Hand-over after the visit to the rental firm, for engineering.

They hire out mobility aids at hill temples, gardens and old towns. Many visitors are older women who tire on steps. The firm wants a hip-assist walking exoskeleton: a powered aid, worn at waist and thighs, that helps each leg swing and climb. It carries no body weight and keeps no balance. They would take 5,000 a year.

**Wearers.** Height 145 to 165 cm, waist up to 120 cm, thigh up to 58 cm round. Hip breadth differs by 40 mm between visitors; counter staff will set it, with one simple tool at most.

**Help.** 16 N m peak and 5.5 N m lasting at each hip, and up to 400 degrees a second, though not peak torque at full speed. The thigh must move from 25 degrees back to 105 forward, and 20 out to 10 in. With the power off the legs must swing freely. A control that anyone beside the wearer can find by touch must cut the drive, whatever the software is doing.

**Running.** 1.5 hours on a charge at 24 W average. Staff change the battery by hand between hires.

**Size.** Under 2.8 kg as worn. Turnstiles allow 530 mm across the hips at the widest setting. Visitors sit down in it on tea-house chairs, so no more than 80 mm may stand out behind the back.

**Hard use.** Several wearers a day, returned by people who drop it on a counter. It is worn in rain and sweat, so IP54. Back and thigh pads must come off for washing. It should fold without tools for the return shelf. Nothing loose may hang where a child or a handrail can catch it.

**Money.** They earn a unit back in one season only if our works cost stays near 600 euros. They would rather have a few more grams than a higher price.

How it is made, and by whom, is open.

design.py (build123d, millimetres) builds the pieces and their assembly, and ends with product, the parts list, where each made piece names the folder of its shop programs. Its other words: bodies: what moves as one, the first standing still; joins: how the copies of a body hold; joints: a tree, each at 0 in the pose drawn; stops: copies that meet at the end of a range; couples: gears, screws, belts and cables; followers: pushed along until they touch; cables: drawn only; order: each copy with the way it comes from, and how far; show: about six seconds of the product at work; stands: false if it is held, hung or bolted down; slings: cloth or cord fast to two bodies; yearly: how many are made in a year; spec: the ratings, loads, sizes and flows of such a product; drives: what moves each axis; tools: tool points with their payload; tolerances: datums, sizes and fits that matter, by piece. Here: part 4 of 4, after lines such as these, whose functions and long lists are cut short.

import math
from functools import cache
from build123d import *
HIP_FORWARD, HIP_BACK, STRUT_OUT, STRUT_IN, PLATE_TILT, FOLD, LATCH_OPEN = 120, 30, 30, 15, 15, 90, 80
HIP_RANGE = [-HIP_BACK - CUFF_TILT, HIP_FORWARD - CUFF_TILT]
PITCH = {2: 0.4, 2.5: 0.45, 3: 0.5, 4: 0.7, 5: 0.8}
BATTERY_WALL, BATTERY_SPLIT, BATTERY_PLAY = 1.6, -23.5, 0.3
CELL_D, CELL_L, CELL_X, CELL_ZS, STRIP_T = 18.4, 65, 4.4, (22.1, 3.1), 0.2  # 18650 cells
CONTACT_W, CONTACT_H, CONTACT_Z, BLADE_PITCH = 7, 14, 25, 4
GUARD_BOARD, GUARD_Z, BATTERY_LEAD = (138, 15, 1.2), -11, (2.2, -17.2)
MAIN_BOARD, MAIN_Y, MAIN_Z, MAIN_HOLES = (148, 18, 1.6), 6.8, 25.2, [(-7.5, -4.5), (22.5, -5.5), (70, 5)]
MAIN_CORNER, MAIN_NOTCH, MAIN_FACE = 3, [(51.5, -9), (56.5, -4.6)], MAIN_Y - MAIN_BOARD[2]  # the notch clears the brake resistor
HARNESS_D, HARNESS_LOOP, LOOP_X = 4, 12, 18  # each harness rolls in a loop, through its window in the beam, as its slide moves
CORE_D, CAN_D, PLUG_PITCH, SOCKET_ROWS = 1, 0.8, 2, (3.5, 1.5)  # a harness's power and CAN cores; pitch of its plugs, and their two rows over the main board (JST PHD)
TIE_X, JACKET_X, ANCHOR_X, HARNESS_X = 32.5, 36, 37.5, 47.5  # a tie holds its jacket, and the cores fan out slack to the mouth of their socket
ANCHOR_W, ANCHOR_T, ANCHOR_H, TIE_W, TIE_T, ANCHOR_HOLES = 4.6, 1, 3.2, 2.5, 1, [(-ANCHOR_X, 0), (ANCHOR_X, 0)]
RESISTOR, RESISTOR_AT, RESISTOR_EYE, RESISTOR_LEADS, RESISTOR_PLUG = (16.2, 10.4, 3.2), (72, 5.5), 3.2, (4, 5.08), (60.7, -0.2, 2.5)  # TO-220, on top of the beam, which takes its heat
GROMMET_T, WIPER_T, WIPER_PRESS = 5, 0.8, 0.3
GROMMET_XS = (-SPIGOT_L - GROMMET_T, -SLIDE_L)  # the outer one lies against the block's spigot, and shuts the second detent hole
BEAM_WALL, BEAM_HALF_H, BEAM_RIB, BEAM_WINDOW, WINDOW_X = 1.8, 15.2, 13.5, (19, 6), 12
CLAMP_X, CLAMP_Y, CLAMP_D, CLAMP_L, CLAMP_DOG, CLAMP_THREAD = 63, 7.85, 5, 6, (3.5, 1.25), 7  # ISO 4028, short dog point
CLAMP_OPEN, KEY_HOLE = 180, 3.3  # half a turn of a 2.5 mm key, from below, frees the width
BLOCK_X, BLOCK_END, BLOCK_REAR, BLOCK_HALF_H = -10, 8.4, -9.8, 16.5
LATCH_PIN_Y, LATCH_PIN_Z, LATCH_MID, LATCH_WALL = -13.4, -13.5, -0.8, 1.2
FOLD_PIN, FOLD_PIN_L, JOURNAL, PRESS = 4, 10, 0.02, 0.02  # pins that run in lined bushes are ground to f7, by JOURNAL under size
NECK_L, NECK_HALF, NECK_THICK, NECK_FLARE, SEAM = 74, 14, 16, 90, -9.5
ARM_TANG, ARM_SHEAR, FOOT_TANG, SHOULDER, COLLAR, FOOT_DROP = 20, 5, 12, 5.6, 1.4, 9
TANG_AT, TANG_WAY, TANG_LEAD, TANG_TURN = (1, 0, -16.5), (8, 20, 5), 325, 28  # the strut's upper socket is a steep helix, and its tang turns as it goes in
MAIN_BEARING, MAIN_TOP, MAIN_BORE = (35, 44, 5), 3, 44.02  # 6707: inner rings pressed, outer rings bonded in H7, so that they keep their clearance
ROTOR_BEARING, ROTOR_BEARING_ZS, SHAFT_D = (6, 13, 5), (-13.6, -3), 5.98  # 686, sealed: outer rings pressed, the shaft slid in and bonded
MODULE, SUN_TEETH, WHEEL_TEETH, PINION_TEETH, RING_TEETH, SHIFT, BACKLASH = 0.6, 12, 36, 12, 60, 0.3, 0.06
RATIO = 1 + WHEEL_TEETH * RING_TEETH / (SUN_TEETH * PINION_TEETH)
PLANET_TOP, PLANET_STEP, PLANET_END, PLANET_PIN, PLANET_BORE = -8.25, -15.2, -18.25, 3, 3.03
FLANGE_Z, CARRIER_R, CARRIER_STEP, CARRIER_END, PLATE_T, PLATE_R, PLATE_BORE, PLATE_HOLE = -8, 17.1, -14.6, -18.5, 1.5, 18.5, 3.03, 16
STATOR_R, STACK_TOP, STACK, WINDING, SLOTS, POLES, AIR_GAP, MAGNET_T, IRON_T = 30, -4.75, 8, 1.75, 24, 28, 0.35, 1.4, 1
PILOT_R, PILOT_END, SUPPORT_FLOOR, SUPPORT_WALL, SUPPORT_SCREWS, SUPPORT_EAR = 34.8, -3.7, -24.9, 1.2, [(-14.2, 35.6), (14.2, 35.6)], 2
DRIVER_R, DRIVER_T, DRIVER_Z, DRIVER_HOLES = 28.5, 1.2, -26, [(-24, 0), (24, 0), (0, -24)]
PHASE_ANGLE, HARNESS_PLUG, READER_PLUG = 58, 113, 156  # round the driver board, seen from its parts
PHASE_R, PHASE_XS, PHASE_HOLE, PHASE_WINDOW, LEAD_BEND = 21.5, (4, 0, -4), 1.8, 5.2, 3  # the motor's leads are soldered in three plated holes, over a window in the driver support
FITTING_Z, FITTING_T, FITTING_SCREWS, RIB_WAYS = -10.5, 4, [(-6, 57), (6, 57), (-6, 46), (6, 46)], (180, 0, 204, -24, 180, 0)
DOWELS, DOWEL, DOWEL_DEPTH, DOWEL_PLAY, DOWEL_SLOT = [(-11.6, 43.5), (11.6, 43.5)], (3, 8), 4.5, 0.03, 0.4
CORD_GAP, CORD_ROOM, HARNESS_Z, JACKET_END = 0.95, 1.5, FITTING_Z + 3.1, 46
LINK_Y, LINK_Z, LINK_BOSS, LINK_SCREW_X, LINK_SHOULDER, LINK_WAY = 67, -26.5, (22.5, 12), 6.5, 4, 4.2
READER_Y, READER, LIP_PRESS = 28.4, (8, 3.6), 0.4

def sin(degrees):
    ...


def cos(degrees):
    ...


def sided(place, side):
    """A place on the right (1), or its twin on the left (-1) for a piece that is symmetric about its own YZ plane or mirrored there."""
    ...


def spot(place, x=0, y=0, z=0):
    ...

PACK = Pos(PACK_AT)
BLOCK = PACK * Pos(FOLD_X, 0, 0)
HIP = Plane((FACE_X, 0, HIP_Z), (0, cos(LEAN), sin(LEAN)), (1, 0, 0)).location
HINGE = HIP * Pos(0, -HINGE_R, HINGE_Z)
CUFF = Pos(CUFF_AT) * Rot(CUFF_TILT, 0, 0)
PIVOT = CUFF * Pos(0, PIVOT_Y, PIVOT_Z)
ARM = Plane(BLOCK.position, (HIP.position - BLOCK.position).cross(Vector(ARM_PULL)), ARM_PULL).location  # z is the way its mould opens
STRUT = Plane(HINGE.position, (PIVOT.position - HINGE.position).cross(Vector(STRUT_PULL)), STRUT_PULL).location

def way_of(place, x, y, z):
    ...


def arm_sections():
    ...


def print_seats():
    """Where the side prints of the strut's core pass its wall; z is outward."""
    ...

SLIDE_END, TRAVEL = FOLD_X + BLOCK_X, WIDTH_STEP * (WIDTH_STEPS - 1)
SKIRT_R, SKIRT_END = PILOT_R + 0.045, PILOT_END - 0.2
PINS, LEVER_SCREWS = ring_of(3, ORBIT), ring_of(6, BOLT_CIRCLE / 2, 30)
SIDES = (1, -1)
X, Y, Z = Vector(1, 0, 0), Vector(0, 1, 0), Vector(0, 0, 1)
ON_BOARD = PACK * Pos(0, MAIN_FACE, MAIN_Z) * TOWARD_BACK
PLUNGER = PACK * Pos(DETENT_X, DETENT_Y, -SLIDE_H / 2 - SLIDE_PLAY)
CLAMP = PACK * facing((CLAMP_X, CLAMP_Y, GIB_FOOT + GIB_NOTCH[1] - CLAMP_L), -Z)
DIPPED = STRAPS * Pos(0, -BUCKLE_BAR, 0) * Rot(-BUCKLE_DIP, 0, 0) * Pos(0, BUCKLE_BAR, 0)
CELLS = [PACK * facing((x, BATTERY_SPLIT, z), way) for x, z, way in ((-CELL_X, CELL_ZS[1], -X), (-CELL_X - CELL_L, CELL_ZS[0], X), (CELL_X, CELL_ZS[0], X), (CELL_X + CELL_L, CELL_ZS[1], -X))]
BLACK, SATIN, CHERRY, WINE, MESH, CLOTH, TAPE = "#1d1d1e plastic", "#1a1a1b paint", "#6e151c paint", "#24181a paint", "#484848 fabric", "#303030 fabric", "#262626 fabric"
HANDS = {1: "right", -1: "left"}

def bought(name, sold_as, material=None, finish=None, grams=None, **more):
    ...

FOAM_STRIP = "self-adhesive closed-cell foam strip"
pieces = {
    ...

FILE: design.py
    **bought("Beam collar", FOAM_STRIP + " 3 x 1.5, 104 long", "foam", "black foam", 0.06),
    **bought("Seam strip lower", FOAM_STRIP + " 1 x 1.5, 177 long", "foam", "black foam", 0.04),
    **bought("Seam strip left", FOAM_STRIP + " 1 x 1.5, 103 long", "foam", "black foam", 0.02),
    **bought("Seam strip right", FOAM_STRIP + " 1 x 1.5, 75 long", "foam", "black foam", 0.02),
    **bought("Pad trim", "woven tape 6 x 1, 570 long", "fabric", TAPE, 2),
    **bought("Wing trim", "woven tape 7 x 1, 180 long", "fabric", CLOTH, 0.7),
    **bought("Pad binding", "edge binding tape 12 mm, 650 long", "fabric", TAPE, 3),
    **bought("Wing binding right", "edge binding tape 12 mm, 540 long", "fabric", TAPE, 2.5),
    **bought("Wing binding left", "edge binding tape 12 mm, 540 long, second length", "fabric", TAPE, 2.5),
    **bought("Cuff binding", "edge binding tape 12 mm, 470 long", "fabric", TAPE, 2.2),
    **bought("Thigh pad binding", "edge binding tape 12 mm, 360 long", "fabric", TAPE, 1.7),
    **bought("Waist strap", "polyester webbing 38 x 1.2 with hook and loop, 460 long", "fabric", TAPE, 17),
    **bought("Plate strap", "polyester webbing 25 x 1.2, 275 long", "fabric", TAPE, 7),
    **bought("Tail keeper", "elastic webbing 8 x 1, 70 long, sewn into a loop", "fabric", TAPE, 0.4),
    **bought("Cuff strap", "polyester webbing 25 x 1.2 with hook and loop, 450 long", "fabric", TAPE, 12),
    **bought("Waist buckle socket", "two-prong belt clasp for 38 mm webbing, acetal", "pom", "black plastic", 6.5),
    **bought("Waist buckle plug", "two-prong belt clasp for 38 mm webbing, acetal", "pom", "black plastic", 5.5),
    **bought("Cuff buckle socket", "two-prong cuff clasp for 25 mm webbing, acetal", "pom", "black plastic", 3.2),
    **bought("Cuff buckle plug", "two-prong cuff clasp for 25 mm webbing, acetal", "pom", "black plastic", 2.8),
}


def copies(side, *names):
    """The copies on one side: a name, a name with its count a side, or "name *" for a handed piece."""
    out = []
    for name in names:
        name, count = name if isinstance(name, tuple) else (name, 1)
        out += [name.replace("*", HANDS[side]) + "-1"] if "*" in name else [f"{name}-{k + 1 + count * (side < 0)}" for k in range(count)]
    return out


def one(side, name):
    return copies(side, name)[0]


def xyz(v):
    return [round(c, 4) for c in v]


def put(what, way=None, travel=30, **more):
    return {"put": [what] if isinstance(what, str) else what, **({"from": xyz(Vector(way).normalized()), "travel": travel} if way else {}), **more}


def group(name, *steps):
    return {"group": name, "steps": list(steps)}


def side_bodies(s):
    planets = {f"planet {k + 1}": [name] for k, name in enumerate(copies(s, ("Planet", 3)))}
    links = {
        "slide": copies(s, "Width slide *", ("Slide grommet", 2), "Fold block *", "Latch pin", ("Fold pin", 2)),
        "detent": copies(s, "Ball plunger ball"),
        "clamp": copies(s, "Clamp screw"),
        "latch": copies(s, "Fold latch *", "Latch magnet"),
        "arm": copies(s, "Arm knuckle", ("Fold bush", 2), "Arm *", "Arm fitting", "Cable grommet", "Neck seal", "Actuator housing *", ("Fitting dowel", 2), ("Fitting screw", 4), "Seam cord", "Inner cover", ("Link screw", 2), "Belt link *",
            "Driver support", ("Support screw", 2), "Driver board", ("Driver screw", 3), "Motor stator", "Motor windings", "Ring gear", ("Output bearing outer ring", 2), "Lip seal", "Output encoder reader"),
        "lever": copies(s, "Carrier", "Carrier plate", "Grease cup", ("Carrier screw", 3), ("Planet pin", 3), ("Output bearing inner ring", 2), ("Rotor bearing outer ring", 2), "Bearing spacer", "Output lever", "Output encoder ring", ("Lever screw", 6), "Hip cap", ("Hinge bush", 2)),
        "rotor": copies(s, "Sun shaft", "Rotor hub", "Motor rotor", "Rotor encoder magnet", "Circlip", ("Rotor bearing inner ring", 2)),
        "strut": copies(s, "Hinge lug *", "Hinge pin", "Strut *", ("Core plug", 2), "Foot lug"),
        "cuff": copies(s, "Thigh plate", "Pivot pin", "Pivot clip", "Thigh pad", "Thigh pad binding", "Thigh cushion", "Cuff band", "Cuff binding", "Cuff cover", "Cuff facing", "Cuff strap", "Plate strap", "Tail keeper", "Cuff buckle socket", "Cuff buckle plug"),
        **planets,
    }
    return {f"{HANDS[s]} {name}": members for name, members in links.items()}


def side_joins(s):
    pairs = [
        ("Fold block *", "Width slide *", "glue"), (("Slide grommet", 2), "Width slide *", "glue"), (("Fold pin", 2), "Fold block *", "press"), ("Latch pin", "Fold block *", "press"), (("Fold bush", 2), "Arm knuckle", "press"), ("Latch magnet", "Fold latch *", "glue"),
        *(("Arm *", other, "glue") for other in ("Arm knuckle", "Arm fitting")),
        ("Motor stator", "Actuator housing *", "glue"), ("Ring gear", "Actuator housing *", "glue"), (("Output bearing outer ring", 2), "Actuator housing *", "glue"), ("Lip seal", "Actuator housing *", "press"), ("Cable grommet", "Arm fitting", "glue"), ("Output encoder reader", "Actuator housing *", "glue"),
        (("Fitting dowel", 2), "Actuator housing *", "press"), ("Driver support", "Actuator housing *", "press"), ("Grease cup", "Carrier plate", "glue"),
        (("Planet pin", 3), "Carrier", "press"), (("Output bearing inner ring", 2), "Carrier", "press"), (("Rotor bearing outer ring", 2), "Carrier", "press"),
        ("Output encoder ring", "Output lever", "glue"), (("Hinge bush", 2), "Output lever", "press"),
        ("Hip cap", "Output lever", "glue"),  # a peelable adhesive: the cap is prised off to reach the lever's screws
        ("Rotor hub", "Sun shaft", "press"), ("Motor rotor", "Rotor hub", "glue"), ("Rotor encoder magnet", "Rotor hub", "glue"), ("Circlip", "Sun shaft", "snap"), (("Rotor bearing inner ring", 2), "Sun shaft", "glue"),
        ("Hinge pin", "Hinge lug *", "press"), (("Core plug", 2), "Strut *", "weld"), *(("Strut *", other, "glue") for other in ("Hinge lug *", "Foot lug")),
        ("Pivot clip", "Pivot pin", "snap"), ("Thigh pad binding", "Thigh pad", "sew"), ("Thigh cushion", "Thigh pad", "sew"),
        ("Thigh pad", "Thigh plate", "glue"),  # hook and loop, so that the pad comes off for washing
        ("Cuff binding", "Cuff band", "sew"), ("Cuff cover", "Cuff band", "sew"), ("Cuff facing", "Cuff cover", "sew"), ("Cuff strap", "Cuff cover", "sew"), ("Cuff strap", "Cuff band", "sew"),
        ("Plate strap", "Thigh plate", "sew"), ("Cuff strap", "Cuff buckle socket", "sew"),  # each is sewn to itself round a bar
        ("Cuff strap", "Thigh plate", "tie"),  # threaded round the bar, and set by hook and loop
        ("Plate strap", "Cuff buckle plug", "tie"), ("Tail keeper", "Plate strap", "sew"), ("Cable tie", "Tie anchor", "tie"),
        ("Cuff buckle plug", "Cuff buckle socket", "snap"), ("Wing binding *", "Belt wing *", "sew"), ("Wing trim", "Belt wing *", "sew"),
    ]
    belt = [[one(s, "Belt wing *"), "Belt band-1", "sew"], [one(s, "Belt link *"), "Belt band-1", "sew"], [one(s, "Waist strap"), "Belt band-1", "sew"]]
    belt += [[one(s, "Waist strap"), "Waist buckle plug-1" if s > 0 else "Waist buckle socket-1", "tie"]]  # threaded round the bar, and set by hook and loop
    seals = [[seal, "Rear beam-1", "glue"] for seal in copies(s, "Beam collar", "Slide wiper", "Key seal")]
    return [[copy, one(s, other), how] for name, other, how in pairs for copy in copies(s, name)] + seals + belt


def side_joints(s):
    hand, block, hip, hinge, pivot = HANDS[s], *(sided(place, s) for place in (BLOCK, HIP, HINGE, PIVOT))

    def joint(name, kind, on, moves, at, axis, limits=None, **more):
        return {"name": f"{hand} {name}", "type": kind, "on": f"{hand} {on}" if on else "pack", "moves": f"{hand} {moves}", "at": xyz(at), "axis": xyz(axis), **({"range": limits} if limits else {}), **more}

    return [
        joint("clamp", "screw", None, "clamp", sided(CLAMP, s).position, -Z, [0, CLAMP_OPEN], pitch=PITCH[CLAMP_D]),
        joint("width", "slide", None, "slide", block.position, X * s, [0, TRAVEL], after={f"{hand} clamp": CLAMP_OPEN}, holds_by=copies(s, "Slide gib", "Width slide *")),
        joint("detent", "slide", None, "detent", sided(PLUNGER, s).position, -Z, [0, 0.5]),
        joint("latch", "hinge", "slide", "latch", spot(block, 0, LATCH_PIN_Y, LATCH_PIN_Z), X, [0, LATCH_OPEN], holds_by=copies(s, "Latch magnet", "Fold block *")),
        # The arms fold one over the other, like spectacles: either goes to its stop, and the second comes to rest on it
        joint("fold", "hinge", "slide", "arm", block.position, Z * s, [0, FOLD], after={f"{hand} latch": LATCH_OPEN, f"{hand} hip": HIP_RANGE[0]}, holds_by=copies(s, "Fold latch *", "Arm knuckle")),
        joint("hip", "hinge", "arm", "lever", hip.position, X, HIP_RANGE),
        joint("rotor", "hinge", "arm", "rotor", hip.position, X),
        *(joint(f"planet {k + 1}", "hinge", "lever", f"planet {k + 1}", spot(hip, x, y), X) for k, (x, y) in enumerate(PINS)),
        joint("spread", "hinge", "lever", "strut", hinge.position, way_of(hinge, -1, 0, 0), [-STRUT_IN, STRUT_OUT], holds_by="load"),
        joint("plate", "hinge", "strut", "cuff", pivot.position, X, [-PLATE_TILT, PLATE_TILT], holds_by="load"),  # the thigh sets both of these
    ]


def side_stops(s):
    stops = [("width", 0, "Stop screw", "Width slide *"), ("width", TRAVEL, "Stop screw", "Width slide *"), ("latch", 0, "Fold latch *", "Arm knuckle"), ("latch", LATCH_OPEN, "Fold latch *", "Fold block *")]
    stops += [("fold", 0, "Arm knuckle", "Fold block *"), ("fold", FOLD, "Arm knuckle", "Fold block *"), ("spread", -STRUT_IN, "Hinge lug *", "Output lever"), ("spread", STRUT_OUT, "Hinge lug *", "Output lever")]
    stops += [*(("hip", at, "Output lever", "Actuator housing *") for at in HIP_RANGE), ("plate", PLATE_TILT, "Thigh plate", "Foot lug")]
    return [{"joint": f"{HANDS[s]} {name}", "at": at, "between": copies(s, a, b)} for name, at, a, b in stops]


def side_couples(s):
    hand, planets = HANDS[s], copies(s, ("Planet", 3))
    rolling = [{"follows": f"{hand} planet {k + 1}", "drive": f"{hand} hip", "ratio": -RING_TEETH / PINION_TEETH, "between": [planet, one(s, "Ring gear")], "planet": True} for k, planet in enumerate(planets)]
    return rolling + [{"follows": f"{hand} rotor", "drive": f"{hand} hip", "ratio": RATIO, "between": [one(s, "Sun shaft"), planets[0]], "planet": True}]

def side_steps(s):
    """One side, from the gear carrier to the cuff, built on the bench."""
    hand, hip, hinge, cuff = HANDS[s], sided(HIP, s), sided(HINGE, s), sided(CUFF, s)
    out, along_pin, front, up = X * s, way_of(hinge, 1, 0, 0), way_of(cuff, 0, 1, 0), way_of(cuff, 0, 0, 1)
    fit = lambda name, way=None, travel=30, **more: put(copies(s, name), way, travel, **more)
    bearings = lambda name: [list(rings) for rings in zip(copies(s, (f"{name} bearing inner ring", 2)), copies(s, (f"{name} bearing outer ring", 2)))]
    sub, take = (lambda name, *steps: group(f"{hand} {name}", *steps)), (lambda name, way=None, travel=30: put(f"@{hand} {name}", way, travel))
    fold_pins, fold_bushes, hinge_bushes, grommets = (copies(s, (name, 2)) for name in ("Fold pin", "Fold bush", "Hinge bush", "Slide grommet"))
    tang_at, tang_way = (Vector(s * x, y, z) for x, y, z in (TANG_AT, TANG_WAY))
    plug_ways = [way_of(sided(STRUT * seat.location, s), 0, 0, 1) for seat in print_seats()]
    return [
        sub("carrier unit", fit("Carrier"), put(bearings("Rotor")[0], out), fit("Bearing spacer", out), put(bearings("Rotor")[1], out)),
        sub("rotor unit", fit("Rotor hub"), fit("Sun shaft", out, 10), fit("Motor rotor", out), fit("Rotor encoder magnet", -out, 10)),
        sub("lever unit", fit("Output lever"), put(hinge_bushes[0], along_pin, 15), put(hinge_bushes[1], -along_pin, 15), fit("Output encoder ring", -out, 10)),
        sub("drive unit", fit("Actuator housing *"), fit(("Fitting dowel", 2), -out, 15), fit("Output encoder reader", out, 10), *(put(rings, -out) for rings in bearings("Output")), take("carrier unit", -out, 40), fit("Ring gear", -out), put(copies(s, "Motor stator", "Motor windings"), -out),
            fit(("Planet pin", 3), -out), *(put(planet, -out) for planet in copies(s, ("Planet", 3))), fit("Carrier plate", -out, 10), fit(("Carrier screw", 3), -out, 10), fit("Grease cup", -out, 15), take("rotor unit", -out, 40), fit("Circlip", out, 10),
            fit("Driver support", -out), fit(("Support screw", 2), -out), fit("Lip seal", out, 10), take("lever unit", out, 15), fit(("Lever screw", 6), out, 15), fit("Hip cap", out, 15)),
        sub("cover unit", fit("Inner cover"), fit("Seam cord", out, 10)),
        sub("arm unit", fit("Arm *"), fit("Arm fitting", way_of(hip, 0, -ARM_TANG, ARM_SHEAR), 40), fit("Arm knuckle", -out, 40), put(fold_bushes[0], Z, 15), put(fold_bushes[1], -Z, 15), fit("Cable grommet", out, 10), fit("Neck seal", way_of(hip, 0, -1, 0), 20),
            take("drive unit", out, 40), fit(("Fitting screw", 4), -out), fit("Driver board", -out, 10), take("cover unit", -out, 40), fit(("Driver screw", 3), -out, 10), fit("Belt link *", -out, 20), fit(("Link screw", 2), -out)),
        sub("latch unit", fit("Fold latch *"), fit("Latch magnet", Y, 10)),
        sub("side", fit("Width slide *"), put(grommets[0], out, 40), put(grommets[1], -out, 10), fit("Fold block *", out), take("arm unit", out, 40), put(fold_pins[0], Z, 20), put(fold_pins[1], -Z, 20), take("latch unit", -Y, 40), fit("Latch pin", -out)),
        sub("strut unit", fit("Strut *"), *(put(plug, way, 10) for plug, way in zip(copies(s, ("Core plug", 2)), plug_ways)), fit("Hinge lug *", way_of(hinge, *tang_way), 32, lead=-s * TANG_LEAD, at=xyz(spot(hinge, *tang_at))), fit("Foot lug", -up)),
        sub("pad unit", fit("Thigh pad"), fit("Thigh pad binding", in_place="wound"), fit("Thigh cushion", -front)),
        sub("cuff unit", fit("Thigh plate"), take("pad unit", -front), fit("Cuff strap", in_place="threaded"), fit("Cuff band", up, 80), fit("Cuff cover", -front), fit("Cuff binding", in_place="wound"), fit("Cuff facing", -front),
            fit("Cuff buckle socket", way_of(sided(DIPPED, s), 0, 1, 0)), fit("Cuff buckle plug", way_of(sided(DIPPED, s), 0, 1, 0)), fit("Plate strap", in_place="threaded"), fit("Tail keeper", in_place="threaded")),
    ]


def leg_steps(s):
    hinge = sided(HINGE, s)
    return [put(f"@{HANDS[s]} strut unit", way_of(hinge, 0, -1, 0)), put(one(s, "Hinge pin"), way_of(hinge, s, 0, 0)), put(f"@{HANDS[s]} cuff unit", -Z, 80), put(one(s, "Pivot pin"), X * s), put(one(s, "Pivot clip"), way_of(sided(PIVOT, s), 0, 1, 0), 10)]


def numbered(name, count):
    return [f"{name}-{k + 1}" for k in range(count)]


def both(each):
    return [item for s in SIDES for item in each(s)]


def cable(d, finish, *runs, side=1):
    """runs: a body, its frame on the right side, and (point, heading) pairs in that frame."""
    flip = lambda v: xyz((side * v.X, v.Y, v.Z))
    return {"d": d, "finish": finish, "through": [[body, flip(spot(place, *at)), flip(way_of(place, *way).normalized())] for body, place, points in runs for at, way in points]}


def side_cables(s):
    hand, hip, loop = HANDS[s], sided(HIP, s), HARNESS_LOOP
    down_arm = [(plane.origin, plane.z_dir) for plane, _, _ in arm_sections()[2:-4:4]]
    harness = cable(HARNESS_D, "black rubber",
        ("pack", PACK, [((JACKET_X, 0, MAIN_Z), -X), ((TIE_X - TIE_W, 0, MAIN_Z), -X), ((LOOP_X, 0, 2 * loop), -X), ((LOOP_X - loop, 0, loop), -Z), ((LOOP_X, 0, 0), X)]),
        (f"{hand} slide", BLOCK, [((BLOCK_X + x, y, 0), X) for x, y in ((GROMMET_XS[1], 0), (GROMMET_XS[1] + GROMMET_T, 0), (GROMMET_XS[0], 0), (GROMMET_XS[0] + GROMMET_T, 0), (0, 0.3))]),
        (f"{hand} arm", ARM, down_arm), side=s)
    harness["through"] += cable(HARNESS_D, None, (f"{hand} arm", hip, [((0, NECK_L + 4, HARNESS_Z - 1.2), (0, -1, 0.3)), ((0, LINK_Y + 3, HARNESS_Z), -Y), ((0, JACKET_END, HARNESS_Z), -Y)]))["through"]

    def rim(angle, across, radius, z):
        return Vector(radius * cos(angle) + across * sin(angle), radius * sin(angle) - across * cos(angle), z)

    def lead(d, colour, *points):
        ways = [(b - a) / (b - a).length ** 2 for a, b in zip(points, points[1:])]
        return cable(d, colour + " rubber", (f"{hand} arm", hip, list(zip(points, (a + b for a, b in zip([ways[0], *ways], [*ways, ways[-1]]))))))

    def to_plug(start, across, plug, pin):
        """Down the outside of the support, and round the edge of the board, which lies face down."""
        steps = ((0, 36.5, -13.5), (0.45, 34.6, -20.2), (0.85, 31.8, -25.5), (0.98, 28.9, -28.05), (1, 26.4, -28.7))
        return [rim(start + k * (180 - plug - start), across + k * (pin - across), radius, z) for k, radius, z in steps]

    def to_hole(start, across, pin):
        """The same way, and then in a bow down to the board."""
        bow = [rim(180 - PHASE_ANGLE, pin, PHASE_R + LEAD_BEND * (1 - cos(turn)), DRIVER_Z - DRIVER_T - LEAD_BEND * sin(turn)) for turn in (90, 60, 30, 0)]
        return to_plug(start, across, PHASE_ANGLE, pin)[:-1] + bow

    out_of_stator = lambda angle, across: [rim(angle, across, radius, z) for radius, z in ((33.2, -2.75), (35.8, -3.7), (37.1, -7))]
    kinds = [(CORE_D, "red")] * 3 + [(CORE_D, "black")] * 3 + [(CAN_D, "green"), (CAN_D, "orange")]
    wires = [(d, colour, k - 3.5, k // 2 - 1.5, k % 2) for k, (d, colour) in enumerate(kinds)]  # by pin: its place in a single row, and its column and row in a double one
    cores = [lead(d, colour, Vector(0.8 * column, JACKET_END, HARNESS_Z + row - 0.5), Vector(1.2 * column + 1, 42, HARNESS_Z + row - 0.8), rim(86, place, 38.4, -9.4), *to_plug(85, place, HARNESS_PLUG, PLUG_PITCH * place)) for d, colour, place, column, row in wires]
    phases = [lead(1, colour, rim(99, across, STATOR_R - 1.5, -3), *out_of_stator(99, across), *to_hole(99, across, k - x)) for colour, x in zip(("white", "blue", "yellow"), PHASE_XS) for k in (-0.5, 0.5) for across in [1.1 * (k - x / 2)]]
    reader = lead(1, "grey", Vector(3, READER_Y + 1.4, -2.5), *out_of_stator(79, 0), rim(76, 0, 36.3, -14), rim(62, 0, 34.7, -20), rim(38, 0, 32.8, -24), *to_plug(30, 0, READER_PLUG, 0)[3:])
    fan = [cable(d, colour + " rubber", ("pack", ON_BOARD, [((s * JACKET_X, -s * 0.8 * column, ANCHOR_H + HARNESS_D / 2 + 0.5 - row), X * s), ((s * (ANCHOR_X + 2), -s * 1.2 * column, ANCHOR_H + 2.6 - 1.2 * row), X * s), ((s * HARNESS_X, -s * PLUG_PITCH * column, SOCKET_ROWS[row]), X * s)])) for d, colour, _, column, row in wires]
    return [harness, *cores, *fan, *phases, reader]


def battery_cables():
    board, (x, y) = GUARD_Z + GUARD_BOARD[2], BATTERY_LEAD
    leads = [cable(2.2, colour, ("pack", PACK, [((s * x, y, CONTACT_Z - CONTACT_H / 2), -Z), ((s * x, y, board), -Z)])) for s, colour in ((1, "red rubber"), (-1, "black rubber"))]
    return [*leads, cable(0.8, "white rubber", ("pack", PACK, [((0, BATTERY_SPLIT - 5, CELL_ZS[0] - 3), -Z), ((0, BATTERY_SPLIT + 1, board), -Z)]))]


def resistor_cables():
    """Two AWG 22 wires, from the brake resistor's leads under the main board's notch to its plug."""
    (reach, pitch), (x, up, apart) = RESISTOR_LEADS, RESISTOR_PLUG
    end, z, plug_z = RESISTOR_AT[0] + RESISTOR_EYE - RESISTOR[0] - reach, BEAM_HALF_H + 2, MAIN_Z + up
    front = [((end, RESISTOR_AT[1] - pitch / 2, z), -X), ((end - 2.5, -1, z + 0.6), -Y), ((end + 1, -6, z + 4), (1, -0.3, 1)), ((x, MAIN_FACE - 7, plug_z), Y)]
    back = [((end, RESISTOR_AT[1] + pitch / 2, z), -X), ((end - 3.2, RESISTOR_AT[1] + 0.5, z - 1.2), -Y), ((end - 4.2, -1, z), -Y), ((end + 1, -7.5, z + 2.5), (1, -0.2, 0.7)), ((x + apart, MAIN_FACE - 7, plug_z), Y)]
    return [cable(1.2, "white rubber", ("pack", PACK, run)) for run in (front, back)]


def dowel_holes(d, grade, z, dowels=DOWELS):
    return [{"at": [x, y, z], "d": d, "size": grade, "position": 0.04} for x, y in dowels]


SEAM_STRIPS = [f"Seam strip {run}-1" for run in ("lower", "left", "right")]
RATED, PEAK, HIP_SPEED = 5.5, 16, 400  # N m and degrees a second at the hip, from the motor and the 16 to 1 stage
product = {
    "name": "Powered hip exoskeleton",
    "yearly": 5000,
    "pieces": pieces,
    "bodies": {"pack": ["Rear beam-1"], **side_bodies(1), **side_bodies(-1)},
    "joins": [
        ["Battery tray-1", "Pack housing-1", "snap"],  # a finger on the catch frees the battery for a change
        ["Battery cover-1", "Battery tray-1", "weld"], ["Gauge lens-1", "Battery cover-1", "glue"], ["Battery socket-1", "Battery tray-1", "glue"], ["Battery plug-1", "Main board-1", "solder"], ["Plug seal-1", "Battery plug-1", "glue"], ["Contact seal-1", "Pack housing-1", "glue"], ["Stop button-1", "Pack housing-1", "glue"], ["Window seal-1", "Pack housing-1", "glue"],
        *([strip, f"Cell-{cell}", "weld"] for strip, cell in (("Terminal strip-2", 1), ("End strip-1", 1), ("End strip-1", 2), ("Cell link-2", 2), ("Cell link-1", 3), ("End strip-2", 3), ("End strip-2", 4), ("Terminal strip-1", 4))),
        *([strip, "Protection board-1", "solder"] for strip in numbered("End strip", 2) + numbered("Terminal strip", 2)), ["Cell link-1", "Cell link-2", "solder"], *([cell, "Battery tray-1", "glue"] for cell in numbered("Cell", 4)),
        *([ring, cell, "glue"] for ring, cell in zip(numbered("Cell ring", 4), numbered("Cell", 4))), ["Stop switch-1", "Main board-1", "solder"],
        *([strip, "Pack housing-1", "glue"] for strip in SEAM_STRIPS),
        ["Lumbar pad-1", "Lumbar plate-1", "glue"],  # hook and loop: the pad peels off for washing, and bares the frame screws
        ["Belt band-1", "Lumbar plate-1", "glue"], ["Pad binding-1", "Lumbar pad-1", "sew"], ["Lumbar cushion-1", "Lumbar pad-1", "glue"], ["Pad trim-1", "Lumbar pad-1", "sew"],
        ["Waist buckle plug-1", "Waist buckle socket-1", "snap"], *both(side_joins),
    ],
    "joints": both(side_joints),
    "stops": both(side_stops),
    "couples": both(side_couples),
    "followers": [{"joint": f"{HANDS[s]} detent", "between": copies(s, "Ball plunger ball", "Width slide *"), "toward": -1} for s in SIDES],
    "slings": [[one(s, "Belt link *"), "pack", f"{HANDS[s]} arm"] for s in SIDES],  # a 2 mm PP plate that bends with the belt it is sewn to, not cloth
    "drives": [{"joint": f"{HANDS[s]} hip", "by": copies(s, "Motor stator", "Motor rotor"), "rated": RATED, "peak": PEAK, "speed": HIP_SPEED, "brake": False} for s in SIDES],
    "tools": [{"on": one(s, "Thigh plate"), "at": xyz(sided(PIVOT, s).position), "payload_kg": 1.5} for s in SIDES],  # no payload is rated: this is the share of a thigh's weight that a hip lifts all day
    # Rails. 14.4 V, 13 A peak: four cells in series, through the protection board's 15 A fuse and FETs and two AWG 16 leads to the blade connector, whose plug stands on the main board.
    # The battery is charged off the body, through the same connector; its middle blade is spare
    # Drive rail, 14.4 V, 6.5 A peak a hip: from the main board's switch FET and a 7 A fuse for each hip, by its harness (three AWG 22 cores a pole and a CAN pair) to a driver board.
    # Each core has a 3 A contact of its own at both ends, 9 A a pole: an 8-way JST PHD plug on the main board, and an 8-way Molex Pico-Lock on the driver board, wired pin to pin.
    # The button works a latch chip on the main board. A touch turns the drive rail and the 3.3 V off, whatever the program does; they stay off until it is let go and then held for 3 s. Modes are set by radio.
    # 3.3 V, 0.5 A: a step-down converter on the main board (controller, motion sensor, CAN, lamp) and one on each driver board (controller, encoders, CAN). 10 V, 10 mA: a regulator for each gate driver.
    # Each motor hangs on its driver board's three half bridges by two AWG 22 leads a phase, 13 A peak, soldered through the board. The rotor encoder reads its magnet through that board; the output encoder's reader has its own lead.
    # Braking charges the battery. If that is full or cold, a chopper on the main board holds the drive rail between 17.5 and 17.9 V by the brake resistor (2.8 A, 50 W, by two wires and a plug), and the hips go on as commanded.
    # Should the rail still reach 19.5 V, each driver opens its bridge, and the leg swings free; 18 V clamps catch the spike.
    # In the drum all leads lie outside the driver support, which shields them from the rotor. There is no brake: without power the hips swing freely.
    "cables": both(side_cables) + battery_cables() + resistor_cables(),
    # Each harness is threaded with its contacts crimped on, and its plug bodies are clipped on afterwards. The steps leave cables out
    # The motor's leads are soldered in with the driver board stood on its edge, and clipped to 1 mm; the board is then laid on its posts and plugged in.
    # The base goes on the beam before the housing: the main board's sockets then face the open back, and harnesses and brake resistor are plugged in and tied down in plain view.
    # Band, wings, bindings and links are sewn together on the bench and go on as one belt; the steps bring them one by one
    "order": [
        *both(side_steps),
        *(group(f"cell {k + 1}", put(f"Cell-{k + 1}"), put(f"Cell ring-{k + 1}", way_of(place, 0, 0, 1), 5)) for k, place in enumerate(CELLS)),
        # The cells are welded as two pairs, with all their ends in the open, and only then set on the board
        group("left pair", put("End strip-1"), put("@cell 1", X), put("@cell 2", X), put(["Terminal strip-2", "Cell link-2"], X, 10)),
        group("right pair", put("End strip-2"), put("@cell 3", -X), put("@cell 4", -X), put(["Terminal strip-1", "Cell link-1"], -X, 10)),
        group("cell block", put("Protection board-1"), put("@left pair", Z), put("@right pair", Z, 50)),
        group("battery", put("Battery tray-1"), put("Battery socket-1", Y, 15), put("@cell block", -Y), put("Battery cover-1", -Y), put("Gauge lens-1", -Y, 10)),
        group("controller", put("Main board-1"), put("Stop switch-1", -Y, 10), put("Battery plug-1", -Y, 10), put("Plug seal-1", -Y, 15)),
        group("base unit", put("Pack base-1"), put("@controller", -Y), put(numbered("Tie anchor", 2), -Y), put(numbered("Board screw", len(MAIN_HOLES + ANCHOR_HOLES)), -Y)),
        group("housing unit", put("Pack housing-1"), put("Stop button-1", Y, 20), put("Window seal-1", Y, 20), put(SEAM_STRIPS, Y, 10), put("Contact seal-1", -Y, 10)),
        group("lumbar unit", put("Lumbar pad-1"), put("Pad binding-1", in_place="wound"), put("Lumbar cushion-1", Y), put("Pad trim-1", -Y)),
        put("Rear beam-1"), put(numbered("Beam collar", 2), in_place="wound"),
        *(step for s in SIDES for step in (put(one(s, "Slide gib"), X * s, 50), put(one(s, "Clamp screw"), -Z, 15), put(one(s, "Key seal"), -Z, 10), put(one(s, "Slide wiper"), X * s, 10), put(f"@{HANDS[s]} side", X * s, 90))),
        put(numbered("Stop screw", 2), Z, 15),
        *(put(copies(s, "Ball plunger body", "Ball plunger ball"), -Z, 15) for s in SIDES),
        put("Brake resistor-1", Z, 15), put("Resistor screw-1", Z, 15), put("@base unit", Y), put(numbered("Cable tie", 2), in_place="tied"),
        put("@housing unit", -Y, 50), put(numbered("Bay screw", 2), -Y, 40), put(numbered("Case screw", 2), Y),
        put("Belt band-1", Y, 10), put("Lumbar plate-1", Y), *(put(numbered(name, 4), Y) for name in ("Frame sleeve", "Frame washer", "Frame screw")),
        *(put(one(s, "Belt wing *"), X * -s, 20) for s in SIDES), *(put(one(s, "Wing binding *"), in_place="wound") for s in SIDES), *(put(one(s, "Wing trim"), X * s, 10) for s in SIDES),
        put("@lumbar unit", Z, 130),
        put("Waist buckle socket-1", Y), put("Waist buckle plug-1", X), put(numbered("Waist strap", 2), in_place="threaded"),
        *both(leg_steps),
        put("@battery", -Y, 40),
    ],
    "show": [
        {"move": {"right hip": 25, "left hip": -22}, "seconds": 0.7},
        {"move": {"right hip": -22, "left hip": 25}, "seconds": 1},
        {"move": {"right hip": 70, "left hip": -15, "right spread": 6, "right plate": -5}, "seconds": 1.3},
        {"move": {"right hip": -15, "left hip": 70, "right spread": 0, "right plate": 0, "left spread": 6, "left plate": -5}, "seconds": 1.5},
        {"move": {"right hip": 0, "left hip": 0, "right spread": 15, "left spread": 15, "left plate": 0}, "seconds": 0.9},
        {"move": {"right spread": 0, "left spread": 0}, "seconds": 0.6},
    ],
    "tolerances": {
        "Carrier": {"features": [{"at": xyz((x, y, 0)), "d": PLANET_PIN - 0.02, "size": "H7", "position": 0.02} for x, y in PINS] + [{"at": [MAIN_BEARING[0] / 2, 0, 0], "size": [0, 0.016]}]},
        **{f"Actuator housing {hand}": {"features": [{"at": [MAIN_BORE / 2, 0, 0], "size": [-0.02, 0.005]}, {"at": [0, -PILOT_R, (SEAM + PILOT_END) / 2], "size": [-0.02, 0.02]}, *dowel_holes(DOWEL[0] - PRESS, "H7", FITTING_Z + DOWEL_DEPTH / 2)]} for hand in HANDS.values()},
        "Arm fitting": {"features": dowel_holes(DOWEL[0] + DOWEL_PLAY, "H9", FITTING_Z - FITTING_T / 2, DOWELS[:1])},
        "Driver support": {"features": [{"at": [0, -SKIRT_R, (SEAM + PILOT_END) / 2], "size": [-0.02, 0.02]}]},
        "Sun shaft": {"features": [{"at": [SHAFT_D / 2, 0, 0], "size": [0, 0.012]}]},
        "Carrier plate": {"features": [{"at": xyz((x, y, PLATE_T / 2)), "d": PLATE_BORE, "size": "H7"} for x, y in PINS]},
        "Planet": {"features": [{"at": [0, 0, PLANET_STEP], "d": PLANET_BORE, "size": "H7", "ra": 0.4}]},
        "together": [["Carrier", "Carrier plate"]],
    },
    "stands": False,  # it is worn
    "spec": {
        "size": [430, None, 467], "grams": 2300,
        "volts": 14.4, "watts": 24, "ip": 54, "run_hours": 1.5,
        "loads": [{"joint": f"{HANDS[s]} hip", "newton_metres": PEAK} for s in SIDES],
    },
}
